Subject: Scanner for dental models

Hello,

We sell milling machines for crowns and bridges to dental laboratories. The measuring station is missing: a white-light 3D scanner that measures plaster stumps and jaw models without contact. We expect to sell 60 a year.

The technician seats a model of up to 0.9 kg, holder included. The scanner must then see it from all round, flanks of the stumps included, without anyone touching it again. One picture should take in at least 90 mm along its longer side. Repeated measurements should agree within 0.03 mm, and changing to the opposite view may take 10 s. A reference body for checking the calibration belongs to the machine.

It stands on a bench in a darkened niche, so it needs no light cover of its own. It has 700 mm of width, 650 mm of depth and 720 mm of height there, buttons and sockets included, plugs not. Two people carry it, so 50 kg is the limit. There is plaster dust in the air.

Hands will reach in. Whatever sweeps past the walls must give way to a push of 100 N, and we want a stop control at the front. The laboratories change the lamp themselves, from outside, and must not have to calibrate afterwards.

Mains is 230 V through a detachable cord (IEC C14 inlet). Our computer takes the camera's picture by coaxial cable with a BNC plug, and sends its commands by RS-232 through a nine-pin D-sub.

The machine should cost us no more than 5,000 euros to build, and we don't want to spend over 5,000 euros on tooling in all. How and where the parts are made is up to you.

Kind regards

The designer's answer:

**What has to move**

Fringes give height only where light and camera see the same spot from different directions. A stump shades one of its own flanks, so light must come from several sides, and the stump must also turn to show its far side.

| Layout | Result |
|---|---|
| Fixed camera and light, model turned on two axes | The camera's view changes with every change of light, so each picture must be aligned anew |
| Fixed camera, two or more projectors | Each needs its own lamp, optics and grating slide; the price speaks against it |
| Model and camera on one turntable, projector fixed | Light changes sides while the camera keeps its view: chosen |

The turntable is A1. On it, a second axis A2, tilted 40° from vertical, turns the model under the camera. The axes meet 57 mm above the platter, about where the tip of the reference body lies. The camera looks along its arm into a small mirror and from there down A1. The price of this layout is a set of leads that must twist. These leads, and the projector's mirror in the arm's way, limit A1 to 225°, enough for light from opposite sides.

**Getting the projector under 720 mm**

The light falls 35° from vertical. A straight projector would reach back about 695 mm from the model, so its lamp end would stand at 264 + 695 × cos 35° = 833 mm. Laid flat, with a fold mirror, its axis is at 509 mm and the cabinet ends at 639 mm. The mirror is an ellipse of 152 × 108 mm; at 45° the beam sees it as a 108 mm circle.

The camera has an 8.8 mm wide sensor and a 25 mm lens about 337 mm from the crossing point: 8.8 × (337 − 25) / 25 = 110 mm of field. The grating's 40 mm window is enlarged about 4.4 times, to 176 mm. This covers the field's middle 90 mm even though the beam's centre passes 20 mm beside A1 at that height.

The grating moves 2 mm each way on a profile rail, driven by a small stepper with a 1 mm screw. At 0.4 mm pitch, ten lines pass each point. The slide weighs under 0.1 kg, so about 1 N; the drive is rated at 10 N.

**Keeping the measurement out of the cabinet**

Board swells, and people lean on cabinets. Turntable and projector post therefore stand on one 12 mm aluminium plate on four rubber dampers. The post passes the chamber floor with 3 mm all round, the barrel passes the partition with 4.5 mm. The cabinet carries the lamp unit but none of the imaging optics, and can be MDF.

**A1: fine steps, but soft to a hand**

| Drive | Full step | Error at 40 mm radius |
|---|---|---|
| Belt, 5:1 | 0.36° | 0.25 mm |
| Worm, 160:1 | 0.011° | 0.008 mm |

The worm wins. Its lead angle of 2.9° also holds the table without a brake. Views are approached from one side, so backlash drops out.

- Needed: about 9 kg turns (estimate). If all of it sat at 0.17 m, that is 0.26 kg m². Reaching 25°/s in 0.2 s takes 0.6 N m, plus the drag of leads and bearing.
- Given: 0.25 N m × 0.6 at speed × 160 / 4 for worm losses = 6 N m. The clutch described below passes half of that.
- One crossed roller bearing, 35 × 95 × 15, takes weight and tilt. Its 22.3 kN static rating compares with 90 N of weight; 100 N sideways at the arm's top, 0.43 m higher, adds 2 × 43 / 0.066 = 1.3 kN.

A self-locking worm would be hard against a caught hand. So the wheel is gripped between its carrier and a sprung ring: 8 × 19 N × 2 faces × 0.15 × 65 mm ≈ 3 N m. That is 20 N at the camera post, and 30 N at a lever of 100 mm, the longest at the back of the holder's motor box. Springs of 77 N would slip at 12 N m, so at 120 N there, which is too hard. The clutch still passes five times the 0.6 N m that speeds the table up, and the teeth see at most 3 / 0.08 = 38 N.

As an edge passes a wall closest, its lever shrinks to nothing and the clutch can't help. It slips at 100 N down to a lever of 30 mm. From there an edge at 175 mm radius comes closer to the wall by another 175 − √(175² − 30²) = 2.6 mm. Bumpers of soft sponge rubber, 5 mm thick, take that up on the post's outer face and the box's back.

A push of 20 N can also turn the table unnoticed while a model is loaded. So the controller seeks A1's home mark before every scan.

A steel dog under the disc works the home and limit sensors, and meets padded stops beyond them.

**A2: a tilted load that must not swing**

A 0.9 kg model whose weight sits 20 mm off centre pulls with 0.9 × 9.81 × 0.02 × sin 40° = 0.11 N m. Drag of 0.1 N m would keep the 90-tooth wheel on one flank only up to about 18 mm off centre. So a sprung acetal pad adds 56 N × 0.15 × 18 mm = 0.15 N m, enough for about 26 mm. The drive is rated at 1 N m. One slot in the spindle's tail is the home mark. A hand-pushed lock enters the same slot for loading and transport.

Pins and magnets seat the reference body one way only. Holders for models need the same seat and are still to be designed. The whole holder unit lifts off once its plug and three thumb screws are undone; a blue block marks its side toward the camera post.

**A lamp that can be changed without touching the optics**

The 50 W halogen lamp, its heat filter and fan hang on a door in the outer wall and don't touch the projector. Air enters between filter and lamp, passes the reflector and leaves through the door. At a quarter of the fan's 64 m³/h it warms by 50 / (0.0044 × 1.2 × 1005) ≈ 9 K. A 70 °C thermostat lies in the lamp's lead.

**Sixty a year: no moulds**

| Pieces | Material | Process |
|---|---|---|
| Cabinet boards | MDF 15 mm, lacquered | routed, dowelled |
| Lid, trims | stainless 304 | laser, some bent |
| Tray, lamp door | galvanised steel | laser |
| Base plate, disc, housings, arm | 6061 | milled, turned or sawn |
| Posts | 6063 slot profile | sawn, tapped |
| Barrel, rear plate, lamp house | 6061, black | turned, then drilled |
| Worms | 42CrMo4 | turned, journals ground |
| Wheels | phosphor bronze | turned, hobbed |
| Hood of the holder drive | steel 1.5 mm | laser, bent, welded |

Bending asks for equal thickness and open flanges; turning asks for features round one axis, with flats and holes last. Motors, bearings, rail, lenses, mirrors, camera, supplies and fans are bought, and so are the bumpers, cut to outline from self-adhesive sheet.

**Leads**

The camera's lead runs down the core of its post, the holder's down a slot. Both pass under the disc, through the hub's 26 mm bore and into a loose turn below. Nothing is wired to the platter. A rear tray carries supplies, motion board and sockets, and comes off as one piece.

**Assembly and service**

1. Build the table stage and worm drive on the base plate; set the mesh with the jack screw.
2. Fix the plate to the bottom board and lower the glued cabinet over it.
3. Slide the barrel, with lens and mirror, through the partition onto its post.
4. Put grating and condenser in through the lamp door's 150 mm opening.
5. Fit turntable, holder unit, electrics, lamp unit and lid.

For a lamp change, four screws free the door and three more the filter cell.

**Check against the brief**

| Target | Verdict |
|---|---|
| 0.9 kg | Met by the drive: 0.11 + 0.15 = 0.26 N m needed, 1 N m rated. Missed for seating a model, as long as there is no holder for it. The magnets' grip on a tilted model is to be tested |
| View from all round | Met for flanks: A2 turns each toward the camera, which sees it at 40° to its surface |
| 90 mm picture | Met: about 110 mm |
| 0.03 mm repeatability | To be tested, with A1's home mark sought anew before each scan |
| Opposite view in 10 s | Met: 180 / 25 = 7.2 s, plus 0.2 s for ramps; 2.6 s are left for the overrun that one-sided approach needs |
| Reference body | In the model, with six white facets; its true sizes must be measured before it can check anything |
| 700 × 650 × 720 mm | Met: 619 × 558 × 639 mm |
| 50 kg | Met by estimate: 42 kg; to be weighed |
| Plaster dust | Shielded ball bearings; disc overlaps the floor opening by 12 mm; to be tested |
| Gives way at 100 N | To be tested. If the clutch's friction is 0.15, the table gives way to 20 N at the post's middle, 23 N at its inner face and 30 N at the outer edge of the motor box's back; at a lever of 30 mm it takes 100 N. Also to be tested: the force on a hand at the bumpers as an edge passes a wall closest, and that the clutch carries the table in spite of the leads' and bearing's drag |
| Stop control | Met: sits at the front and cuts the motors' supply |
| Lamp change without calibration | To be tested. The lamp unit comes out 150 mm sideways, but the niche leaves 700 − 619 = 81 mm, so the machine must be pulled out first. Open: the buyer must say whether that will do, or the unit must be made to come out in pieces shorter than 81 mm, since fan, cap, socket and lamp alone add up to that |
| Mains, BNC, RS-232 | Met: C14 inlet, BNC socket and nine-pin D-sub on the tray |
| 5,000 euros each, 5,000 tooling | Not costed, which must be done before release; served by MDF, stock profile, one projector and pieces without moulds |

Weak spots:

- The camera never looks straight along A2, so it sees the floor of a cavity only if the depth is under about 1.2 times the width. The buyer must be asked whether deeper ones occur; if so, A2's tilt must change.
- Nearer to A1 the clutch feels harder: 100 N at 30 mm, and more within that. If the bumpers prove too hard there, they must become thicker.
- With 0.9 kg more than about 26 mm off centre, the drag pad no longer holds A2's wheel on its flank. For the 20 mm reckoned with, the pad's friction must be at least 0.11; it is still to be measured. If it is lower, or a holder can't keep the weight within 26 mm, the pad needs a stiffer spring.
- Neither axis has an encoder; lost steps show only at the home mark. A push of 20 N at the camera post during a scan shifts A1 unnoticed until that mark is sought again. The controller must therefore also seek it after each scan, and reject the scan if it has moved; that isn't provided yet.
- The fold mirror has no aiming screws, so calibration must take up its error.
- The holders for models have to be worked out: a foot that fits the platter's seat, and a grip that keeps a stump or a jaw still at 40°, all within the 0.9 kg. The model doesn't have them yet.

design.py (build123d, millimetres) builds the pieces and their assembly, and ends with product, the parts list, where each made piece names the folder of its shop programs. Its other words: bodies: what moves as one, the first standing still; joins: how the copies of a body hold; joints: a tree, each at 0 in the pose drawn; holds_by: the pair that keeps a setting, or hand, or load; stops: copies that meet at the end of a range; couples: gears, screws, belts and cables; springs: their two ends; cables: drawn only; order: each copy with the way it comes from, and how far; show: about six seconds of the product at work; yearly: how many are made in a year; spec: the ratings, loads, sizes and flows of such a product; drives: what moves each axis; tools: tool points with their payload; unit: two parts of one bought reducer or screw. Part 1 of 5:

FILE: design.py
"""Fringe-projection scanner for dental models: cabinet, fixed projector, turntable with camera arm, inclined model holder."""
from dataclasses import dataclass
from functools import cache
from math import acos, atan, cos, degrees, hypot, pi, radians, sin, sqrt, tan

from build123d import *


PX, NX, PY, NY, PZ, NZ = (1, 0, 0), (-1, 0, 0), (0, 1, 0), (0, -1, 0), (0, 0, 1), (0, 0, -1)
HANGS, STANDS = (Align.CENTER, Align.CENTER, Align.MAX), (Align.CENTER, Align.CENTER, Align.MIN)
PITCH = {2: 0.4, 2.5: 0.45, 3: 0.5, 4: 0.7, 5: 0.8, 6: 1, 8: 1.25}  # ISO 261 coarse threads
CLEAR = {2: 2.4, 2.5: 2.9, 3: 3.4, 4: 4.5, 5: 5.5, 6: 6.6, 8: 9}  # ISO 273 clearance holes
CAP_HEAD = {2: 3.8, 2.5: 4.5, 3: 5.5, 4: 7, 5: 8.5, 6: 10}  # ISO 4762 heads
SPOT_FACE = {2: 4.4, 2.5: 5, 3: 6.5, 4: 8, 5: 10, 6: 11}
KEY = {2: 1.5, 2.5: 2, 3: 2.5, 4: 3, 5: 4, 6: 5, 8: 6}
SUNK_HEAD = 2.24  # ISO 10642 head, in diameters
LEAD_IN = 0.5
PIN_TIGHT, PIN_SLIP = 3.98, 4.05  # reamed holes for a 4 m6 pin


def sind(angle):
    return sin(radians(angle))


def cosd(angle):
    return cos(radians(angle))


def tand(angle):
    return tan(radians(angle))


def polar(radius, angle):
    return radius * cosd(angle), radius * sind(angle)


def facing(way, x, y, z):
    """A place on a face whose outward normal is way."""
    return Location(Plane((x, y, z), z_dir=way))


def circle_of(radius, angles, z, way=PZ):
    return [facing(way, *polar(radius, a), z) for a in angles]


def square_of(half_x, half_y):
    return [(sx * half_x, sy * half_y) for sx in (-1, 1) for sy in (-1, 1)]


def radial(radius, angle, z):
    return facing((*polar(1, angle), 0), *polar(radius, angle), z)


# ---- Cabinet. The origin lies on the bench, under the table axis A1.
BOARD = 15
FOOT_H = 12
WALL_FOOT = FOOT_H + BOARD
FLOOR_Z = 150  # height of the plinth
TOP_Z = 631
LEFT_X, RIGHT_X = -196, 204
FRONT_Y, REAR_Y = -231, 256
BACK_Y = REAR_Y + BOARD
BAY_W = 170  # width of the lamp compartment
BAY_RIGHT = LEFT_X - BOARD
BAY_LEFT = BAY_RIGHT - BAY_W
BAY_X = BAY_LEFT + BAY_W / 2
CHAMBER_X = (LEFT_X + RIGHT_X) / 2
FASCIA_Y, FASCIA_H, REAR_BEVEL = 172, 36, 26
CORNER_BLOCK = 19
CORNER_OUTLINE = [(0, 0), (-CORNER_BLOCK, 0), (-CORNER_BLOCK, -1), (-1, -CORNER_BLOCK), (0, -CORNER_BLOCK)]
GROOVE_W, GROOVE_DEEP, GROOVE_Z = 3, 2, 599
FLOOR_HOLE = 320
POST_PLAY, POST_LEAD_IN = 3, 3  # the post floats with the base, clear of the floor all round
DOWEL_D, DOWEL_L, DOWEL_IN_FACE = 6, 25, 11
FLOOR_DOWELS = [(y, FLOOR_Z - BOARD / 2) for y in (-170, 20, 210)]
REAR_DOWELS = [(REAR_Y + BOARD / 2, z) for z in (80, 330, 570)]
PLINTH_DOWELS = [(FRONT_Y + BOARD / 2, z) for z in (55, 120)]
FASCIA_DOWELS = [(FASCIA_Y + BOARD / 2, TOP_Z - FASCIA_H / 2 + dz) for dz in (-9, 9)]
BAY_DOWELS = [(FRONT_Y + BOARD / 2, z) for z in (180, 380, 580)]
CHAMBER_DOWELS = FLOOR_DOWELS + REAR_DOWELS + PLINTH_DOWELS + FASCIA_DOWELS
WALL_X = (BAY_LEFT - BOARD, BAY_RIGHT, RIGHT_X)  # outer wall, partition, right wall
BOTTOM_SCREW_Y, BOTTOM_DOWEL_Y = (-150, 5, 160), (-75, 85)
FEET = [(x, y) for x in (-350, -170, 175) for y in (-195, 235)]
TRIM_T, EDGE_TRIM_T, LID_T, LID_RIM, LID_SKIRT = 1, 4, 1.5, 8, 12
BATTEN_H, LID_EARTH = 20, (-365, 235)
CAP_SCREW_X = [CHAMBER_X + dx for dx in (-180, 0, 180)]
EDGE_TRIM_SCREW_Y = (186, 250)
LID_SCREWS = [(BAY_LEFT - BOARD / 2, y) for y in (-150, 200)] + [(BAY_X, FRONT_Y + BOARD / 2)]
HARNESS_HOLE, HARNESS_Y, HARNESS_Z = 32, 205, 55
FAN_X, FAN_Z, FAN_S, FAN_T, FAN_PITCH, FAN_BORE = 117, 508, 80, 25, 71.5, 76  # standard 80 mm fan
FAN_LEAD_Y, FAN_LEAD_Z = 246, 450
FAN_VENT_D, FAN_VENTS = 10, {20: 9, 33: 15}  # too small for a finger; radius: count
FIXED_CLIP_AT, LEAD_HOLE_Y, HARNESS_LEAD_Y, TABLE_CLIP_X = (-10, 145), 116, 196, 68  # the fixed clip lies under the floor's opening
DOOR_S, DOOR_T, DOOR_HOLE, DOOR_SCREWS, DOOR_EARTH = 180, 2, 150, square_of(76, 76), (58, 0)  # lamp door
INSERT_D, INSERT_L, INSERT_PILOT = 8, 10, 6  # M4 insert for wood
P_CLIP_D, P_CLIP_W, P_CLIP_T, P_CLIP_SCREW, WASHER_T = 8, 10, 1.2, 12, 0.8  # nylon P-clip and its M4 washer
P_CLIP_H = P_CLIP_D / 2 + P_CLIP_T
FILTER_S, FILTER_T, GUARD_T, MAT_T, RIB_W = 85, 9, 3, 4, 2.4
STOP_Z, STOP_HOLE, STOP_PANEL, STOP_RECESS = 540, 22.3, 4, 50  # 22 mm stop button

# ---- Tray with the electrics, in its own x and y
TRAY_T = 2
TRAY_SCREW_Z = (110, 290, 540)  # clear of the rear wall's dowels
SUPPLY_L, SUPPLY_W, SUPPLY_H, SUPPLY_PITCH = 129, 97, 30, 9.5
SUPPLY_HOLES = square_of(52.5, 38.5)
SUPPLY_Y = {12: 165, 24: 275}
INLET_AT, INLET_CUT, INLET_SCREW = (50, 70), (27.5, 47.5), 20  # IEC 60320 C14 with switch and fuse
EARTH_STUDS, STUD_D = [(5, y) for y in (50, 70, 90)], 4  # for the inlet alone, for the supplies, and for lid, lamp door and base
PCB_Y, PCB_L, PCB_W, PCB_T, STANDOFF_L, STANDOFF_D = 390, 150, 100, 1.6, 8, 4.2
PCB_HOLES = square_of(70, 45)
SOCKETS = {"24 V": (-56, -41), "stop": (-41, -41), "table motor": (-23, -41), "holder": (1, -41), "table sensors": (40, -41), "camera": (63, -24),
           "lamp": (-54, 41), "exhaust": (-8, 41), "grating": (16, 41), "host": (40, 41), "fan": (56, 41)}
HOST_AT, VIDEO_AT, VIDEO_D = (35, 480), (-35, 480), 12
DSUB_CUT, DSUB_PITCH, DSUB_HOLE, DSUB_POST_H = (19.5, 11), 25, 3.2, 5  # nine-pin D-sub

# ---- Worm stages
PRESSURE_ANGLE, BACKLASH, WHEEL_W = 20, 0.05, 8
PLUG_PITCH, PLUG_NOSE = 1, 2


@dataclass(frozen=True)
class Gear:
    """A single-start worm in two ball bearings, with its wheel and its preload plug. Lengths count along the worm from its middle."""
    module: float
    teeth: int
    worm_d: float
    worm_l: float
    shank_d: float
    bearing: tuple
    span: float  # to the bearings' outer faces
    shoulder_d: float  # clear of their inner rings
    bar_end: float  # where the housing ends toward the motor
    plug_d: float
    plug_l: float
    plug_key: float

    @property
    def centres(self):
        return (self.module * self.teeth + self.worm_d) / 2

    @property
    def lead(self):
        return pi * self.module

    @property
    def lead_angle(self):
        return degrees(atan(self.module / self.worm_d))

    @property
    def root_w(self):
        return 0.66 * self.module


TABLE_GEAR = Gear(module=1, teeth=160, worm_d=20, worm_l=24, shank_d=13, bearing=(10, 26, 8), span=44, shoulder_d=22.5, bar_end=52, plug_d=27, plug_l=9, plug_key=10.1)  # 6000 bearings
HOLDER_GEAR = Gear(module=0.5, teeth=90, worm_d=10, worm_l=16, shank_d=8, bearing=(6, 13, 5), span=26, shoulder_d=10.5, bar_end=46, plug_d=14, plug_l=7, plug_key=6.1)  # 686 bearings
COUPLING_D, COUPLING_L, COUPLING_GAP, SHAFT_D, TAIL_L = 16, 20, 3, 5, 12
COUPLING_SCREWS = [facing(PY, 5, 2, z) for z in (3, COUPLING_L - 3)]

# ---- Base and table axis A1
DAMPER_D, DAMPER_H, DAMPER_THREAD, DAMPER_WASHER_T = 40, 40, 8, 3
DAMPERS = square_of(120, 120)
BASE_T, BASE_S, BASE_MID, BASE_HOLE, BASE_EARTH = 12, 340, (-10, 10), 40, (-105, 168)
BASE_Z = WALL_FOOT + DAMPER_H + BASE_T  # its top
HOUSING_D, HOUSING_H, HOUSING_ROOM, HOUSING_SIDE, DECK_Z, DECK_HOLE = 196, 46, 168, 73, 35, 74
HOUSING_SCREWS = [polar((HOUSING_D + HOUSING_ROOM) / 4, a) for a in (50, 137, 223, 310)]
HOUSING_PINS = [polar((HOUSING_D + HOUSING_ROOM) / 4, a) for a in (90, 270)]
RING_D, RING_OD, RING_B, RING_PITCH, RING_INNER_PCD, RING_OUTER_PCD, RING_SEAT = 35, 95, 15, 66, 45, 83, 4
RING_Z = BASE_Z + HOUSING_H - RING_SEAT
CABLE_BORE = 26
WORM_X, WORM_H = TABLE_GEAR.centres, 23
WORM_BAR_W, WORM_BAR_H, MOTOR_WALL_T, MOTOR_WALL_W, TABLE_MOTOR_Y = 32, 39, 6, 44, 90
WORM_FOOT_X, WORM_FOOT_H, WORM_FOOT_SCREWS, WORM_PIVOT = 29, 14, [(24.5, -32), (24.5, 40)], (24.5, 68)
DRIVER_WAY_W, DRIVER_WAY_R = 9, 3  # grooves along the bar, through which a straight driver reaches the motor's screws
JACK_Y, JACK_Z, JACK_L, JACK_THREAD = -47, 5, 50, 17
WINDOW_L, WINDOW_FLOOR = 72, -7.5
CLUTCH_D, CLUTCH_SPIGOT, CLUTCH_FLANGE_T, CLUTCH_RING_D, CLUTCH_RING_T, CLUTCH_PCD, CLUTCH_ANGLES = 140, 120, 5, 88, 2, 104, range(0, 360, 45)
CLUTCH_FACE, CLUTCH_SHOULDER = 0.5 - WHEEL_W / 2, (6, 12)  # the carrier's underside, and the ISO 7379 screws that stand on it
CLUTCH_SPRING = dict(wire=1, outer=9, active_coils=3, free_length=12.4, fitted_length=9.5)  # 19 N each: the wheel slips at about 3 N m
NEMA = {17: (42.3, 40, 31, 3, 4.5, 22, 24), 11: (28, 51, 23, 2.5, 2.5, 22, 20), 8: (20, 28, 16, 2, 2.5, 15, 32)}  # side, length, hole pitch, thread, its depth, pilot, shaft
HUB_D, HUB_SPIGOT, HUB_PCD, HUB_SLOT_W, HUB_SLOT_Z = 100, 60, 84, 14, -10
HUB_SCREW_ANGLES, WHEEL_SCREW_ANGLES, DISC_SCREW_ANGLES = range(45, 360, 90), range(0, 360, 90), range(30, 360, 60)
HUB_SEAT_Z, WHEEL_SEAT_Z = -5, 0.5  # under the screw heads
TABLE_RANGE = (-200, 25)
SENSOR_D, SENSOR_L, SENSOR_TOP = 8, 30, 12
LIMIT_LEAD = 4  # the limit sensors stand this far outside the range, since the dog's edge works them
STOP_PAD_D, STOP_PAD_H, STOP_LEAD = 16, 25, 8

# ---- Table. Its x points at the camera post, its z starts at the chamber floor.
TABLE_ANGLE = 10
DISC_D, DISC_T, DISC_GAP = 344, 8, 2
DISC_Z = DISC_GAP + DISC_T
DOG_R, DOG_ANGLE, DOG_D, DOG_L = 138, -42, 12, 60
PLATE_D, PLATE_T, PLATE_SCREW_R = 246, 4, 114
PLATE_Z = DISC_Z + PLATE_T
THUMB_ANGLES, PAD_ANGLES = (30, 180, 270), (0, 51, 129, 240, 300)
PAD_D, PAD_H, PAD_SPIGOT, PAD_LAND, PAD_ROOM = 12, 6, 7, (1.2, 1.8), 14
PAD_IN_BORE, PAD_IN_SLOT = PAD_ANGLES[2], PAD_ANGLES[4]  # these two locate the wedge unit; the others are only its feet on the bench
COLLAR_H = 4
BLUE_AT, BLUE_L, BLUE_W, BLUE_H, BLUE_PITCH = (62, 5.5), 57, 20, 10, 36
POST_S, POST_R, POST_CORE, POST_PITCH = 40, 3, 6.8, 15
SLOT_W, SLOT_LIP, SLOT_DEEP, SLOT_INNER = 8.2, 4.5, 12.2, 20  # slot 8 profile
FLUTE_AT, FLUTE_W, FLUTE_DEEP = (8.5, 13.5), 1.2, 0.4
CAMERA_POST_X, CAMERA_POST_L, SLOT_LEAD_X = 148, 276, 136
POST_NOTCH_W, POST_NOTCH_Z = 6, 234  # the camera lead's way into the core
POST_FACE_X = CAMERA_POST_X - POST_S / 2
BUMPER_T = 5  # the clutch slips at 100 N down to a lever of 30; from there an edge comes closer to the wall by another 2.6
CLIP_Z, CLIP_BLOCK_T, CLIP_BLOCK_H, CLIP_BLOCK_Y, CLIP_TILT = 147, 9, 10, (-23, 12), 125
CLIP_BRACKET_Y, CLIP_BRACKET_W, CLIP_BRACKET_T, CLIP_BRACKET_REACH, CLIP_BRACKET_DROP = -18, 10, 1.5, 12.5, 12
COUPLER_AT, COUPLER_D, COUPLER_L = (9, 4), 9, 22

# ---- Camera arm
APEX, ARM_SLOPE, TIP_SLOPE = (17, 413), 31, 30
CHEEK_T, CHEEK_FOOT_Z, CHEEK_TIP = 6, 218, 28
CHEEK_SCREW_Z, CHEEK_SINK = (230, 257), 3
CHEEK_RELIEF_Z, CHEEK_RELIEF = (272, 302), 3
ARM_T, ARM_SCREW_X = 8, (16, 89, 162)
ARM_L = (CAMERA_POST_X + POST_S / 2 - APEX[0]) / cosd(ARM_SLOPE)
TIP_T, TIP_L, TIP_SCREW_X = 6, 65, (-11.5, -23)
TIP_MIRROR, TIP_MIRROR_X = (42, 36, 3), -38
CAMERA_L, CAMERA_W, CAMERA_H, CAMERA_X, CAMERA_NOSE, SPACER_T = 80, 31, 29, 73, 9, 10
CAMERA_HOLE_X, CAMERA_HOLES = 107.5, square_of(12.5, 12)
LENS_D, LENS_L, C_MOUNT = 28, 36, 25.4  # C-mount
CAMERA_PLUG_D, CAMERA_PLUG_L = 14.7, 40  # 12-pin push-pull plug, size 10

# ---- Wedge and holder axis A2. The holder's z is A2, its x runs down the slope.
HOLDER_AT, HOLDER_TILT = (-48, 57), 40
HOOD_T, HOOD_R, HOOD_LEFT, HOOD_TOP = 1.5, 1.5, -100, 88
WEDGE_RIGHT, WEDGE_FRONT, WEDGE_REAR = -10, -38, 73
BOX_RIDGE, BOX_SLOPE, BOX_RIGHT, BOX_REAR = -82, 16, 61, 142
PLUG_X, PLUG_Y = 38, 103
HOOD_HOLE, HOOD_SLOT, HOOD_SCREW_HOLE, HOOD_SCREWS = 68, 6, 4, [(-30, 26), (8, 39)]  # the hole is drawn out down the slope, to pass the bearing cap
HOOD_SIDE_SCREWS = [facing(NX, HOOD_LEFT, y, 22) for y in (-6, 40)]
BLOCK_X, BLOCK_BACK, BLOCK_END = (-37, 38), HOOD_LEFT + HOOD_T, HOLDER_GEAR.bar_end
BLOCK_SCREWS = [(x, y) for x in (-86, -48) for y in (-18, 34)]
BLOCK_PINS = [(-86, 8), (-50, -29)]
HOLDER_WORM_X, HOLDER_WORM_Z = HOLDER_GEAR.centres, -11
SPINDLE_BEARING, LOWER_BEARING_Z, UPPER_BEARING_Z = (15, 28, 7), -29, -3.5  # 6902
SPINDLE_Z, WHEEL_BORE, FLANGE_D, FLANGE_T, WHEEL_PCD, WHEEL_ROOM = (-42, 12), 18, 36, 6, 27, 48
TAIL_D, TAIL_ROOM, MARK_W, MARK_DEEP, MARK_L, MARK_GAP, SENSOR_SEAT, SENSOR_WELL = 14.5, 22, 5.1, 6, 10.5, 0.4, 32, 12
DRAG_SCREW, DRAG_NOSE, DRAG_PAD_L = (8, 6), (5, 6.5), 13
DRAG_SPRING = dict(wire=1, outer=6.4, active_coils=5, free_length=13.3, fitted_length=9)  # 56 N, or 0.15 N m on the flange
FLANGE_ANGLES, PLATTER_ANGLES = (30, 150, 270), (90, 270)
FLANGE_Z = HOLDER_WORM_Z - WHEEL_W / 2 - FLANGE_T / 2
CAP_D, CAP_TOP, CAP_PCD, CAP_ANGLES, CAP_SINK, WAVE_H = 66, 5.5, 56, (70, 180, 290), 3.2, 1.4
HOLDER_MOTOR_Y, MOTOR_PLATE_T, MOTOR_PLATE_W, MOTOR_PLATE_PITCH = 81, 6, 40, 34
PLATTER_D, PLATTER_Z, PLATTER_SCREW_R = 90, (6.5, 18), 4.3
SEAT_PINS, SEAT_MAGNET_X, MAGNET_D, MAGNET_H = [(-27, 10), (27, 10)], 16, 10, 3  # the pins lie to one side, so a holder fits one way only
SEAT_PIN_D, SEAT_PIN_LAND, SEAT_PIN_H, SEAT_HOLE, SEAT_SLOT_L, SEAT_DEEP = 5, 1, 3.5, 5.03, 7, 4.5
LOCK_Z, LOCK_SCREW_AT, LOCK_FLANGE_T = -36, (-5, -48), 8
LOCK_D, LOCK_HANDLE_Z, LOCK_HANDLE_L = 10, 55, 33
LOCK_TIP_D, LOCK_GAP, LOCK_STROKE, LOCK_BORE, LOCK_COLLAR, LOCK_GROOVE, LOCK_RING = 5, 1, 5, 13, (26, -WEDGE_FRONT), (29, 31), (10.5, 1.5)
BODY_L, BODY_W, BODY_H, BODY_KNEE, BODY_RIDGE = 68, 40, 40, 17, -8
TIP_BLOCK_X, TIP_BLOCK_Y, TIP_BLOCK_H = (BODY_RIDGE, 31), (-BODY_W / 2, 16), 24
TIP_FACETS = [(270, 32, (0, TIP_BLOCK_Y[0], 2.5)), (180, 68, (TIP_BLOCK_X[0], 0, 2.5)), (90, 55, (0, TIP_BLOCK_Y[1], 16)), (0, 36, (TIP_BLOCK_X[1], 0, 9)),
              (225, 30, (0, 11, 20)), (45, 40, (13, 11, 20.5))]  # the way that it falls, its slope, a point on it
TANG_L, TANG_W, TANG_H, TANG_X = 28, 12, 19, 16
TANG_SCREWS = [(8, -7), (25, -7), (26, -15)]

# ---- Projector. Its z runs along the beam and is 0 at the mirror; its y points up.
BEAM_Y, BEAM_Z, FOLD_ANGLE = 152, 509, 35
BARREL_D, MOUTH_D, MOUTH_BORE, BARREL_BORE = 135, 145, 110, 120
BARREL_REAR, CONE_Z, MOUTH_Z, WALL_HOLE = -216, (-120, -103), -57, 144
FIXED_POST_X, BARREL_FLAT, BARREL_SEAT = -153, 64.5, 59.3
FIXED_POST_L = BEAM_Z - BARREL_FLAT - BASE_Z
POST_PIN, POST_PIN_PROUD, POST_PIN_TIGHT, POST_PIN_SLIP = (5, 12), 4, 4.98, 5.03  # two dowels locate the barrel
HATCH_Z, HATCH_L, HATCH_ARC, HATCH_T, HATCH_SCREW_ARC, HATCH_SCREW_PITCH = -163, 30, 68, 1, 24, 15
OPENING_Z, OPENING_L, OPENING_W = -166, 20, 42
BULKHEAD_Z, BULKHEAD_T, BULKHEAD_ANGLES, SLEEVE_D, SLEEVE_END = -149, 10, (220, 320, 40), 58, -112
OBJECTIVE_D, OBJECTIVE_Z, FOCUS_Z, FOCUS_ANGLE = 42.5, (-135, -75), -124, 68  # standard projection lens barrel
OBJECTIVE_GLASS, OBJECTIVE_GLASS_Z, FOCUS_HOLE = 38, (-132, -86), 7.5
IRIS_D, IRIS_Z = 9.4, -108  # f/8: the fringes keep three quarters of their contrast 35 mm before and behind the focus
REAR_FLANGE_T, REAR_SPIGOT_T, APERTURE, REAR_SCREW_ANGLES = 6, 8, 46, range(45, 360, 90)
BENCH_Z, BENCH_BACK = BARREL_REAR + REAR_SPIGOT_T, BARREL_REAR - REAR_FLANGE_T
CONDENSER_D, CONDENSER_EDGE, CONDENSER_R, LIP_T, LENS_WAVE_H = 50, 2.2, 51.7, 2, 1  # f 100: it lights the grating and images the lamp in the iris
CONDENSER_Z = BENCH_Z - LIP_T - LENS_WAVE_H  # its flat face
CONDENSER_SAG = CONDENSER_R - sqrt(CONDENSER_R ** 2 - (CONDENSER_D / 2) ** 2)
SPACER_D, SPACER_BORE, SPACER_FLANGE_T, SPACER_PCD, SPACER_ANGLES = 68, APERTURE + 0.5, 4, 60, (55, 175, 295)
SPACER_NOSE = CONDENSER_Z - CONDENSER_EDGE - CONDENSER_SAG + CONDENSER_R - sqrt(CONDENSER_R ** 2 - (SPACER_BORE / 2) ** 2)  # the edge of its bore bears on the curved face of a stock 50 mm lens
RAIL_Y, RAIL_L, RAIL_H, RAIL_SCREW_X, CARRIAGE_L, CARRIAGE_HOLES = -33, 55, 8, 22.5, 22.5, square_of(4, 6)  # size 7 profile rail
# The lines are wide or narrow in a 7-bit chain code. Ten pass each point of the model in one stroke: their widths number them, their middles give the phase.
GRATING, GRATING_T, GRATING_TRAVEL, CARRIER_T, CARRIER_RIM = (48, 44), 2, 2, 4, 3
CARRIER_X, CARRIER_Y = (side / 2 + CARRIER_RIM for side in GRATING)
EAR_X, EAR_W, EAR_H = (-CARRIER_X, -12), 12, 13
LEAD_Y, LEAD_H, LEAD_D, LEAD_PITCH, BRACKET_T, BRACKET_W, BRACKET_FOOT = 37, 15, 3.5, 1, 5.5, 22, (12, 4)
BRACKET_SCREWS = [(-7, LEAD_Y + dy) for dy in (-7, 7)]
GRATING_STOP = (sum(EAR_X) / 2, 27.5)  # in a slot beside the lead screw
FORK_X, FORK_PITCH, FORK_FOOT_T = CARRIER_X + 6, 15, 2.5  # the carrier's edge cuts its beam 0.5 before the stop
GRATING_LEAD_AT, FORK_LEAD_AT = (45, 18), (50, 0)

# ---- Lamp unit. It hangs on its door and doesn't touch the projector. The fan draws air in between heat filter and lamp, along the reflector and out through the door.
DOOR_Z, LAMP_CAP_T = BAY_LEFT - BOARD, 6
LAMP_REAR = DOOR_Z + FAN_T + LAMP_CAP_T
LAMP_Z, LAMP_D, LAMP_RIM, LAMP_L, LAMP_PINS, SOCKET_L = -270, 50, 2, 38, 5.33, 12  # MR16 with a GU5.3 base, held by its rim alone
LAMP_HOUSE_D, LAMP_BORE, LAMP_WEB_T, LAMP_PCD, LAMP_SCREW_ANGLES = 86, 72, 4, 79, (30, 150, 270)
LAMP_SPRING_T, LAMP_SPRING_SET, FINGER_W, FINGER_R = 0.5, 0.4, 7, 23.5
LAMP_FRONT = LAMP_Z - LAMP_SPRING_SET
AIR_ANGLES, WEB_AIR, CAP_AIR = range(15, 360, 30), (9, 31), (12, 29)  # diameter, radius
LAMP_LEAD_D, LAMP_LEAD_Z, THERMOSTAT_Y, THERMOSTAT_PITCH = 10, -340, -55, 24
FILTER_CELL_Z, FILTER_WALL_T, HEAT_FILTER_T, FILTER_PLAY, FILTER_PCD, VENT_D, VENT_Z = (LAMP_FRONT + LAMP_SPRING_T, -246), 6, 3, 0.2, 56, 14, -261
FILTER_SEAT = FILTER_CELL_Z[1] - HEAT_FILTER_T - FILTER_PLAY

# ---- Fold mirror
ROD_D, ROD_R, ROD_IN, ROD_END, ROD_SEAT = 11, 64, 4, 26, 30.5
MIRROR_HALF, MIRROR_T, MIRROR_PAD, MIRROR_CARRIER_T = (54, 76), 12, 2, 10
MIRROR_PADS, MIRROR_LUG = [(0, 48), (-30, -28), (30, -28)], [(38, 55), (72, 29), (72, -22), (38, -57)]
PEG_D, PEG_SINK, PEGS = 12, 3.2, square_of(56.2, 29.6)

# ---- Frames
WORLD = Location()
TABLE = Location((0, 0, FLOOR_Z), (0, 0, TABLE_ANGLE))
HOLDER_ON_TABLE = Location((HOLDER_AT[0], 0, HOLDER_AT[1]), (0, HOLDER_TILT, 0))
HOLDER = TABLE * HOLDER_ON_TABLE
ARM_ON_TABLE = Location((APEX[0], 0, APEX[1]), (0, ARM_SLOPE, 0))
TIP_ON_TABLE = Location((APEX[0], 0, APEX[1]), (0, -TIP_SLOPE, 0))
ARM, TIP = TABLE * ARM_ON_TABLE, TABLE * TIP_ON_TABLE
CAMERA = ARM * Location(Plane((CAMERA_X, 0, -ARM_T - SPACER_T - CAMERA_H / 2), x_dir=PZ, z_dir=NX))
CLIP = TABLE * Location(Plane((POST_FACE_X - CLIP_BLOCK_T, 0, CLIP_Z), x_dir=NY, z_dir=NX)) * Rot(0, 0, -CLIP_TILT)
PLUG_ON_TABLE = Location((PLUG_X, PLUG_Y, HOOD_TOP - (PLUG_X - BOX_RIDGE) * tand(BOX_SLOPE)), (0, BOX_SLOPE, 0)) * Rot(0, 0, 90)
PLUG = TABLE * PLUG_ON_TABLE
TABLE_WORM = Location(Plane((WORM_X, 0, BASE_Z + WORM_H), x_dir=PX, z_dir=PY))
WORM_ON_HOLDER = Location(Plane((HOLDER_WORM_X, 0, HOLDER_WORM_Z), x_dir=PX, z_dir=PY))
HOLDER_WORM = HOLDER * WORM_ON_HOLDER
HOLDER_MOTOR_X, _, HOLDER_MOTOR_Z = (HOLDER_ON_TABLE * WORM_ON_HOLDER).position
TABLE_MOTOR = TABLE_WORM * Location((0, 0, TABLE_MOTOR_Y), (180, 0, 0))
HOLDER_MOTOR = TABLE * Location(Plane((HOLDER_MOTOR_X, HOLDER_MOTOR_Y, HOLDER_MOTOR_Z), x_dir=PX, z_dir=NY))
LOCK = HOLDER * facing(NY, 0, 0, LOCK_Z)
CAL_BODY = HOLDER * Pos(0, 0, PLATTER_Z[1])
PROJECTOR = Location(Plane((0, BEAM_Y, BEAM_Z), x_dir=PY, z_dir=PX))
FOLD = PROJECTOR * Rot(0, 0, -FOLD_ANGLE)  # also the grating's frame: its lines lie square to the plane of beam and camera
MIRROR_ON_FOLD = Rot(-45, 0, 0)
MIRROR = FOLD * MIRROR_ON_FOLD
DOOR = PROJECTOR * Pos(0, 0, DOOR_Z)
LEAD = FOLD * Location(Plane((BRACKET_T, LEAD_Y, BENCH_Z + LEAD_H), x_dir=PY, z_dir=NX))
FAN = Location(Plane((FAN_X, REAR_Y, FAN_Z), x_dir=PX, z_dir=NY))
TRAY = Location(Plane((BAY_X, BACK_Y, 0), x_dir=NX, z_dir=PY))
PCB = TRAY * Location((0, PCB_Y, TRAY_T - STANDOFF_L), (0, 180, 0))
STOP = Location(Plane((BAY_X, FRONT_Y, STOP_Z), x_dir=PX, z_dir=NY))
HOME_ANGLE = TABLE_ANGLE + DOG_ANGLE
SENSOR_ANGLES = (HOME_ANGLE, HOME_ANGLE + TABLE_RANGE[0] - LIMIT_LEAD, HOME_ANGLE + TABLE_RANGE[1] + LIMIT_LEAD)
STOP_ANGLES = (SENSOR_ANGLES[1] - STOP_LEAD, SENSOR_ANGLES[2] + STOP_LEAD)

# ---- Turned sections: (diameter, z) or (diameter, z, chamfer), from the bore's low end out, up and back in
C = LEAD_IN
FIT, TIGHT = 0.02, 0.005  # a spigot's clearance, and a k5 journal's grip in its bearing
WHEEL_RISE = RING_Z - BASE_Z - WORM_H
HOUSING_SECTION = [(HOUSING_ROOM, 0, C), (HOUSING_D, 0, C), (HOUSING_D, HOUSING_H, C), (RING_OD, HOUSING_H, C), (RING_OD, HOUSING_H - RING_SEAT), (DECK_HOLE, HOUSING_H - RING_SEAT),
                   (DECK_HOLE, DECK_Z), (HOUSING_ROOM, DECK_Z)]
TABLE_TIP_D, HOLDER_TIP_D = (gear.module * (gear.teeth + 2) for gear in (TABLE_GEAR, HOLDER_GEAR))
TABLE_WHEEL_SECTION = [(CLUTCH_SPIGOT, -WHEEL_W / 2, C), (TABLE_TIP_D, -WHEEL_W / 2), (TABLE_TIP_D, WHEEL_W / 2), (CLUTCH_SPIGOT, WHEEL_W / 2, C)]
CLUTCH_TOP = WHEEL_W / 2 + CLUTCH_FLANGE_T
WHEEL_CARRIER_SECTION = [(CABLE_BORE, CLUTCH_FACE, 1), (CLUTCH_SPIGOT - 2 * FIT, CLUTCH_FACE, C), (CLUTCH_SPIGOT - 2 * FIT, WHEEL_W / 2), (CLUTCH_D, WHEEL_W / 2, C), (CLUTCH_D, CLUTCH_TOP, C),
                         (58, CLUTCH_TOP), (58, WHEEL_RISE, C), (RING_D - FIT, WHEEL_RISE), (RING_D - FIT, WHEEL_RISE + 4, C), (CABLE_BORE, WHEEL_RISE + 4, 1)]
RING_TOP = RING_Z + RING_B - FLOOR_Z
HUB_SECTION = [(CABLE_BORE, RING_TOP - 4, 1), (RING_D - FIT, RING_TOP - 4, C), (RING_D - FIT, RING_TOP), (58, RING_TOP), (58, RING_TOP + 2), (HUB_D, RING_TOP + 2, C), (HUB_D, DISC_GAP, C),
               (HUB_SPIGOT - FIT, DISC_GAP), (HUB_SPIGOT - FIT, DISC_GAP + 4, C), (CABLE_BORE, DISC_GAP + 4, 1)]
DOG_SECTION = [(0, -DOG_L), (DOG_D, -DOG_L, C), (DOG_D, 0, C), (4, 0), (4, 18, C), (0, 18)]
PAD_SECTION = [(5, -PAD_H), (PAD_D - 2, -PAD_H), (PAD_D - FIT, -PAD_LAND[1]), (PAD_D - FIT, -PAD_LAND[0]), (PAD_D - 1, 0), (PAD_SPIGOT - FIT, 0), (PAD_SPIGOT - FIT, PLATE_T - 1, 0.3), (5, PLATE_T - 1)]
HOLDER_WHEEL_SECTION = [(WHEEL_BORE, -WHEEL_W / 2, C), (HOLDER_TIP_D, -WHEEL_W / 2), (HOLDER_TIP_D, WHEEL_W / 2), (WHEEL_BORE, WHEEL_W / 2, C)]
JOURNAL, SEAT_D, BEARING_W = SPINDLE_BEARING
SPINDLE_JOURNAL = JOURNAL + TIGHT
SPINDLE_SECTION = [(0, SPINDLE_Z[0]), (TAIL_D, SPINDLE_Z[0], C), (TAIL_D, LOWER_BEARING_Z - 2), (SPINDLE_JOURNAL, LOWER_BEARING_Z - 1),
                   (SPINDLE_JOURNAL, LOWER_BEARING_Z + BEARING_W), (WHEEL_BORE, LOWER_BEARING_Z + BEARING_W), (WHEEL_BORE, FLANGE_Z - FLANGE_T / 2),
                   (FLANGE_D, FLANGE_Z - FLANGE_T / 2, 0.3), (FLANGE_D, FLANGE_Z + FLANGE_T / 2, 0.3), (WHEEL_BORE - FIT, FLANGE_Z + FLANGE_T / 2), (WHEEL_BORE - FIT, UPPER_BEARING_Z, 0.3),
                   (SPINDLE_JOURNAL, UPPER_BEARING_Z), (SPINDLE_JOURNAL, SPINDLE_Z[1], C), (0, SPINDLE_Z[1])]
CAP_SHOULDER = UPPER_BEARING_Z + BEARING_W
CAP_SECTION = [(SEAT_D + FIT, -4, C), (WHEEL_ROOM - FIT, -4, C), (WHEEL_ROOM - FIT, -HOOD_T), (CAP_D, -HOOD_T), (CAP_D, CAP_TOP, 0.3), (23.5, CAP_TOP),
               (23.5, CAP_SHOULDER), (SEAT_D + FIT, CAP_SHOULDER)]
PLATTER_SECTION = [(0, SPINDLE_Z[1]), (JOURNAL + 2 * FIT, SPINDLE_Z[1]), (JOURNAL + 2 * FIT, PLATTER_Z[0], C), (PLATTER_D, PLATTER_Z[0], 0.8), (PLATTER_D, PLATTER_Z[1], 0.8), (0, PLATTER_Z[1])]
DRAG_BORE = DRAG_SCREW[0] - PITCH[DRAG_SCREW[0]]
DRAG_PAD_SECTION = [(0, 0), (DRAG_NOSE[0], 0, 0.3), DRAG_NOSE, (DRAG_BORE - 0.15, DRAG_NOSE[1], 0.3), (DRAG_BORE - 0.15, DRAG_PAD_L), (0, DRAG_PAD_L)]
SEAT_PIN_SECTION = [(0, -5), (4, -5, 0.4), (4, 0), (SEAT_PIN_D, 0), (SEAT_PIN_D, SEAT_PIN_LAND), (SEAT_PIN_D / 2, SEAT_PIN_H), (0, SEAT_PIN_H)]  # too short a land to jam
LOCK_TIP, SLIDING = TAIL_D / 2 + LOCK_GAP, 0.06
LOCK_SECTION = [(0, LOCK_TIP), (LOCK_TIP_D - SLIDING, LOCK_TIP, 0.8), (LOCK_TIP_D - SLIDING, LOCK_COLLAR[0]), (LOCK_BORE - SLIDING, LOCK_COLLAR[0], C), (LOCK_BORE - SLIDING, LOCK_GROOVE[0]),
                (LOCK_RING[0], LOCK_GROOVE[0]), (LOCK_RING[0], LOCK_GROOVE[1]), (LOCK_BORE - SLIDING, LOCK_GROOVE[1]), (LOCK_BORE - SLIDING, LOCK_COLLAR[1], 0.3), (LOCK_D, LOCK_COLLAR[1]),
                (LOCK_D, LOCK_HANDLE_Z, C), (4.5, LOCK_HANDLE_Z), (4.5, LOCK_HANDLE_Z + 2), (6, LOCK_HANDLE_Z + 2), (6, LOCK_HANDLE_Z + 10, 0.7), (0, LOCK_HANDLE_Z + 10)]
HANDLE_SECTION = [(0, 0), (14, 0, C), (19, LOCK_HANDLE_L - 2), (17, LOCK_HANDLE_L - 0.6), (10, LOCK_HANDLE_L), (0, LOCK_HANDLE_L)]
BULKHEAD_FACE = BULKHEAD_Z + BULKHEAD_T / 2
BARREL_SECTION = [(BARREL_BORE, BARREL_REAR, C), (BARREL_D, BARREL_REAR, C), (BARREL_D, CONE_Z[0]), (MOUTH_D, CONE_Z[1]), (MOUTH_D, MOUTH_Z, 0.8), (MOUTH_BORE, MOUTH_Z, 0.8),
                  (MOUTH_BORE, BULKHEAD_FACE), (BARREL_BORE, BULKHEAD_FACE)]
BULKHEAD_SECTION = [(OBJECTIVE_D + 0.05, BULKHEAD_FACE - BULKHEAD_T, C), (BARREL_BORE - 0.1, BULKHEAD_FACE - BULKHEAD_T, C), (BARREL_BORE - 0.1, BULKHEAD_FACE, 0.8), (SLEEVE_D, BULKHEAD_FACE),
                    (SLEEVE_D, SLEEVE_END, C), (OBJECTIVE_D + 0.05, SLEEVE_END, C)]
CELL_BORE, HOT_BORE = CONDENSER_D + 0.2, LAMP_D + 0.4
RIM_BORE = 51  # for an MR16 rim, 49.4 to 50.7 by IEC 60357
REAR_PLATE_SECTION = [(CELL_BORE, BENCH_BACK, C), (BARREL_D, BENCH_BACK, C), (BARREL_D, BARREL_REAR, C), (BARREL_BORE - 0.05, BARREL_REAR), (BARREL_BORE - 0.05, BENCH_Z, C),
                      (APERTURE, BENCH_Z, C), (APERTURE, BENCH_Z - LIP_T), (CELL_BORE, BENCH_Z - LIP_T)]
SPACER_SECTION = [(SPACER_BORE, BENCH_BACK - SPACER_FLANGE_T, C), (SPACER_D, BENCH_BACK - SPACER_FLANGE_T, C), (SPACER_D, BENCH_BACK), (CONDENSER_D, BENCH_BACK),
                  (CONDENSER_D, SPACER_NOSE, 0.3), (SPACER_BORE, SPACER_NOSE)]
LAMP_SEAT = LAMP_Z - LAMP_RIM
LAMP_HOUSE_SECTION = [(LAMP_BORE, LAMP_REAR, C), (LAMP_HOUSE_D, LAMP_REAR, C), (LAMP_HOUSE_D, LAMP_FRONT, C), (RIM_BORE, LAMP_FRONT, 0.3), (RIM_BORE, LAMP_SEAT), (47.5, LAMP_SEAT),
                      (47.5, LAMP_SEAT - LAMP_WEB_T), (LAMP_BORE, LAMP_SEAT - LAMP_WEB_T)]
FILTER_CELL_SECTION = [(LAMP_BORE, FILTER_CELL_Z[0], C), (LAMP_HOUSE_D, FILTER_CELL_Z[0], C), (LAMP_HOUSE_D, FILTER_CELL_Z[1], C), (HOT_BORE, FILTER_CELL_Z[1], 0.3), (HOT_BORE, FILTER_SEAT),
                       (APERTURE, FILTER_SEAT), (APERTURE, FILTER_CELL_Z[1] - FILTER_WALL_T), (LAMP_BORE, FILTER_CELL_Z[1] - FILTER_WALL_T)]
ROD_SECTION = [(5, MOUTH_Z - ROD_IN), (ROD_D, MOUTH_Z - ROD_IN, C), (ROD_D, ROD_END, C), (5, ROD_END)]
PEG_SECTION = [(SPOT_FACE[3], 0), (PEG_D, 0, 0.8), (PEG_D, MIRROR_T + MIRROR_PAD, 0.3), (CLEAR[3], MIRROR_T + MIRROR_PAD), (CLEAR[3], PEG_SINK), (SPOT_FACE[3], PEG_SINK)]


def worm_section(gear):
    journal, inner, tip, half, end = gear.bearing[0] + TIGHT, gear.span - gear.bearing[2], gear.worm_d + 2 * gear.module, gear.worm_l / 2, gear.bar_end + TAIL_L
    return [(0, -gear.span), (journal, -gear.span, C), (journal, -inner), (gear.shank_d, -inner), (gear.shank_d, -half), (tip, -half, 2.4 * gear.module), (tip, half, 2.4 * gear.module),
            (gear.shank_d, half), (gear.shank_d, inner), (journal, inner), (journal, gear.span + 1), (SHAFT_D, gear.span + 2), (SHAFT_D, end, C), (0, end)]


def plug_section(gear):
    return [(gear.plug_key, -gear.plug_l), (gear.plug_d, -gear.plug_l, 0.7), (gear.plug_d, -PLUG_NOSE - 0.7), (gear.plug_d - 1.4, -PLUG_NOSE), (gear.plug_d - 1.4, 0), (gear.shoulder_d, 0),
            (gear.shoulder_d, -1), (gear.plug_key, -1)]


# ---- Features. Holes go down from the current locations.
def drilled(d, depth):
    Cylinder(d / 2, depth, align=HANGS, mode=Mode.SUBTRACT)


def pointed(d, depth):
    """A blind hole that ends in a twist drill's point."""
    drilled(d, depth)
    with Locations((0, 0, -depth)):
        Cone(0, d / 2, d / 2 / tand(59), align=HANGS, mode=Mode.SUBTRACT)


def tapped(d, depth, pitch=None):
    """A blind thread, with the core hole running on under it."""
    pitch = pitch or PITCH[d]
    drilled(d, depth)
    drilled(d - pitch, depth + 2.5 * pitch)


def sunk(d, head):
    Cone(d / 2, head / 2, (head - d) / 2, align=HANGS, mode=Mode.SUBTRACT)


def countersunk(d, depth):
    drilled(CLEAR[d], depth)
    sunk(CLEAR[d], SUNK_HEAD * d)


def counterbored(d, sink, depth):
    drilled(CLEAR[d], depth)
    drilled(SPOT_FACE[d], sink)


def seat(d, depth):
    """A bore that fits, with its lead-in."""
    drilled(d, depth)
    sunk(d, d + 2 * LEAD_IN)


def slot(length, wide, depth, place, lead_in=0):
    """A blind slot along the x of its place."""
    with BuildSketch(Plane(place)) as plan:
        SlotOverall(length, wide)
    extrude(plan.sketch, -depth, mode=Mode.SUBTRACT)
    if lead_in:
        with BuildSketch(Plane(place)) as mouth:
            SlotOverall(length + 2 * lead_in, wide + 2 * lead_in)
        extrude(mouth.sketch, -lead_in, taper=45, mode=Mode.SUBTRACT)


def cable_way(d, depth):
    """A through hole with both its edges broken."""
    seat(d, depth)
    with Locations(Location((0, 0, -depth), (180, 0, 0))):
        sunk(d, d + 2 * LEAD_IN)


def block(x, y, z, mode=Mode.ADD):
    """A box between two x, two y and two z."""
    with Locations((sum(x) / 2, sum(y) / 2, sum(z) / 2)):
        Box(abs(x[1] - x[0]), abs(y[1] - y[0]), abs(z[1] - z[0]), mode=mode)


def rear_bevel():
    extrude(outline([(BACK_Y - REAR_BEVEL, TOP_Z), (BACK_Y, TOP_Z), (BACK_Y, TOP_Z - REAR_BEVEL)], Plane.YZ), BOARD, dir=PX, mode=Mode.SUBTRACT)


def section_points(section):
    """(radius, z) round a turned section, with its chamfers."""
    plain, points = [Vector(p[0] / 2, p[1]) for p in section], []
    for i, p in enumerate(section):
        if len(p) == 2:
            points.append(plain[i])
        else:
            points += [plain[i] + (plain[k % len(plain)] - plain[i]).normalized() * p[2] for k in (i - 1, i + 1)]
    return [(p.X, p.Y) for p in points]


def outline(points, plane=Plane.XY):
    with BuildSketch(plane) as sketch:
        with BuildLine():
            Polyline(*points, close=True)
        make_face()
    return sketch.sketch


def turned(section):
    revolve(outline(section_points(section), Plane.XZ), Axis.Z)


def folded(points, thickness, radius, plane):
    """The section of a bent strip. points: one of its sides, with sharp corners and the metal on the right."""
    other = inset(points, thickness)
    legs = [Vector(b) - Vector(a) for a, b in zip(points, points[1:])]
    to_left = [a.cross(b).Z > 0 for a, b in zip(legs, legs[1:])]
    with BuildSketch(plane) as sketch:
        with BuildLine():
            FilletPolyline(*points, radius=[radius + thickness * (not left) for left in to_left])
            FilletPolyline(*other, radius=[radius + thickness * left for left in to_left])
            Line(points[0], other[0])
            Line(points[-1], other[-1])
        make_face()
    return sketch.sketch


def inset(points, by):
    """The open polyline that runs to the right of this one."""
    points = [Vector(p) for p in points]
    normals = [(b - a).normalized().cross(Vector(PZ)) for a, b in zip(points, points[1:])]
    moves = [normals[0], *((m + n) / (1 + m.dot(n)) for m, n in zip(normals, normals[1:])), normals[-1]]
    return [((p + m * by).X, (p + m * by).Y) for p, m in zip(points, moves)]


# ---- Cabinet
def wall_blank():
    block((0, BOARD), (FRONT_Y, BACK_Y), (WALL_FOOT, TOP_Z))
    with Locations([facing(NZ, BOARD / 2, y, WALL_FOOT) for y in BOTTOM_SCREW_Y]):
        pointed(2.8, 27)
    with Locations([facing(NZ, BOARD / 2, y, WALL_FOOT) for y in BOTTOM_DOWEL_Y]):
        pointed(DOWEL_D, DOWEL_L - DOWEL_IN_FACE + 1)


def face_dowels(way, spots):
    with Locations([facing(way, BOARD if way == PX else 0, y, z) for y, z in spots]):
        drilled(DOWEL_D, DOWEL_IN_FACE)


def edge_dowels(left, right, spots):
    with Locations([facing(way, x, y, z) for way, x in ((NX, left), (PX, right)) for y, z in spots]):
        pointed(DOWEL_D, DOWEL_L - DOWEL_IN_FACE + 1)


def pilot_holes(places):
    with Locations(places):
        pointed(2.5, 17)

def make_right_wall():
    with BuildPart() as wall:
        wall_blank()
        rear_bevel()
        face_dowels(NX, CHAMBER_DOWELS)
    return wall.part


def make_partition():
    with BuildPart() as wall:
        wall_blank()
        face_dowels(PX, CHAMBER_DOWELS)
        face_dowels(NX, BAY_DOWELS)
        for d, y, z in ((WALL_HOLE, BEAM_Y, BEAM_Z), (HARNESS_HOLE, HARNESS_Y, HARNESS_Z), (DOWEL_D, FAN_LEAD_Y, FAN_LEAD_Z)):
            with Locations(facing(PX, BOARD, y, z)):
                drilled(d, BOARD)
        with BuildSketch(Plane.YZ.offset(BOARD)):
            with Locations(((FASCIA_Y + FRONT_Y + BOARD) / 2, GROOVE_Z)):
                SlotOverall(FASCIA_Y - FRONT_Y - BOARD, GROOVE_W)
        extrude(amount=-GROOVE_DEEP, mode=Mode.SUBTRACT)
        pilot_holes([facing(PY, BOARD / 2, BACK_Y, z) for z in TRAY_SCREW_Z] + [facing(PZ, BOARD / 2, y, TOP_Z) for y in EDGE_TRIM_SCREW_Y])
    return wall.part


def make_outer_wall():
    with BuildPart() as wall:
        wall_blank()
        face_dowels(PX, BAY_DOWELS)
        with Locations(facing(NX, 0, BEAM_Y, BEAM_Z)):  # for the lamp unit; the rear plate and its screws also go in here
            drilled(DOOR_HOLE, BOARD)
        with Locations([facing(NX, 0, BEAM_Y + y, BEAM_Z + z) for y, z in DOOR_SCREWS]):
            drilled(INSERT_PILOT, BOARD)
        pilot_holes([facing(PY, BOARD / 2, BACK_Y, z) for z in TRAY_SCREW_Z] + [facing(PZ, BOARD / 2, y, TOP_Z) for _, y in LID_SCREWS[:2]])
    return wall.part


def make_floor():
    with BuildPart() as floor:
        block((LEFT_X, RIGHT_X), (FRONT_Y + BOARD, REAR_Y), (FLOOR_Z - BOARD, FLOOR_Z))
        with BuildSketch(Plane.XY.offset(FLOOR_Z)):
            Circle(FLOOR_HOLE / 2)
            with Locations((FIXED_POST_X, BEAM_Y)):
                RectangleRounded(POST_S + 2 * POST_PLAY, POST_S + 2 * POST_PLAY, 4.5)
        extrude(amount=-BOARD, mode=Mode.SUBTRACT)
        chamfer(floor.faces().sort_by(Axis.Z)[0].inner_wires().sort_by(SortBy.LENGTH)[0].edges(), POST_LEAD_IN)
        edge_dowels(LEFT_X, RIGHT_X, FLOOR_DOWELS)
    return floor.part


def make_rear_wall():
    with BuildPart() as wall:
        block((LEFT_X, RIGHT_X), (REAR_Y, BACK_Y), (WALL_FOOT, TOP_Z - REAR_BEVEL))
        with Locations([FAN * Pos(*polar(r, 360 * k / count)) for r, count in FAN_VENTS.items() for k in range(count)]):
            drilled(FAN_VENT_D, BOARD)
        with Locations([FAN * Pos(x, y) for x, y in square_of(FAN_PITCH / 2, FAN_PITCH / 2)]):
            drilled(2.8, BOARD)
        edge_dowels(LEFT_X, RIGHT_X, REAR_DOWELS)
    return wall.part


def make_plinth_front():
    with BuildPart() as front:
        block((LEFT_X, RIGHT_X), (FRONT_Y, FRONT_Y + BOARD), (WALL_FOOT, FLOOR_Z))
        edge_dowels(LEFT_X, RIGHT_X, PLINTH_DOWELS)
    return front.part


def make_fascia():
    with BuildPart() as fascia:
        block((LEFT_X, RIGHT_X), (FASCIA_Y, FASCIA_Y + BOARD), (TOP_Z - FASCIA_H, TOP_Z))
        edge_dowels(LEFT_X, RIGHT_X, FASCIA_DOWELS)
        pilot_holes([facing(PZ, x, FASCIA_Y + BOARD / 2, TOP_Z) for x in CAP_SCREW_X])
    return fascia.part


def make_corner_block():
    with BuildPart() as corner:
        extrude(outline(CORNER_OUTLINE, Plane.XZ), BOARD, dir=PY)
    return corner.part


def make_lid_batten():
    with BuildPart() as batten:
        block((-BOARD, 0), (FRONT_Y + BOARD, REAR_Y), (-BATTEN_H, 0))
    return batten.part


def make_bay_front():
    with BuildPart() as front:
        block((BAY_LEFT, BAY_RIGHT), (FRONT_Y, FRONT_Y + BOARD), (WALL_FOOT, TOP_Z))
        with Locations(facing(PY, BAY_X, FRONT_Y + BOARD, STOP_Z)):
            drilled(STOP_RECESS, BOARD - STOP_PANEL)
            drilled(STOP_HOLE, BOARD)
        edge_dowels(BAY_LEFT, BAY_RIGHT, BAY_DOWELS)
        pilot_holes([facing(PZ, *LID_SCREWS[2], TOP_Z)])
    return front.part


def make_bottom():
    with BuildPart() as bottom:
        block((BAY_LEFT - BOARD, RIGHT_X + BOARD), (FRONT_Y, BACK_Y), (FOOT_H, WALL_FOOT))
        with Locations([facing(NZ, x + BOARD / 2, y, FOOT_H) for x in WALL_X for y in BOTTOM_SCREW_Y]):
            drilled(CLEAR[4], BOARD)
            sunk(CLEAR[4], 8)
        with Locations([facing(NZ, x, y, FOOT_H) for x, y in DAMPERS]):
            drilled(CLEAR[8], BOARD)
        with Locations([facing(NZ, x, y, FOOT_H) for x, y in FEET]):
            drilled(3.4, BOARD)
        with Locations([(x + BOARD / 2, y, WALL_FOOT) for x in WALL_X for y in BOTTOM_DOWEL_Y]):
            drilled(DOWEL_D, DOWEL_IN_FACE)
    return bottom.part


CAP_STRIP = [(FASCIA_Y + 1, TRIM_T), (BACK_Y - REAR_BEVEL + TRIM_T / 2, TRIM_T), (BACK_Y + TRIM_T, TRIM_T / 2 - REAR_BEVEL)]


def make_top_cap():
    with BuildPart() as cap:
        extrude(folded(CAP_STRIP, TRIM_T, TRIM_T, Plane.YZ.offset(LEFT_X)), RIGHT_X - LEFT_X, dir=PX)
        with Locations([(x, FASCIA_Y + BOARD / 2, TRIM_T) for x in CAP_SCREW_X]):
            drilled(4, TRIM_T)
    return cap.part


def make_edge_trim():
    with BuildPart() as trim:
        block((0, BOARD), (FASCIA_Y, BACK_Y), (0, EDGE_TRIM_T))
        with Locations([(BOARD / 2, y, EDGE_TRIM_T) for y in EDGE_TRIM_SCREW_Y]):
            drilled(4, EDGE_TRIM_T)
            sunk(4, 7)
    return trim.part


LID_STRIP = [(FRONT_Y - 2 * LID_T, LID_T - LID_SKIRT), (FRONT_Y - 2 * LID_T, LID_T), (BACK_Y - LID_T, LID_T), (BACK_Y - LID_T, LID_RIM)]


def make_lid():
    """Lies on the compartment, with a rim turned up at the back and a skirt turned down at the front."""
    with BuildPart() as lid:
        extrude(folded(LID_STRIP, LID_T, LID_T, Plane.YZ.offset(BAY_LEFT - BOARD)), BAY_W + BOARD, dir=PX)
        with Locations([(x, y, LID_T) for x, y in (*LID_SCREWS, LID_EARTH)]):
            drilled(CLEAR[4], LID_T)
    return lid.part
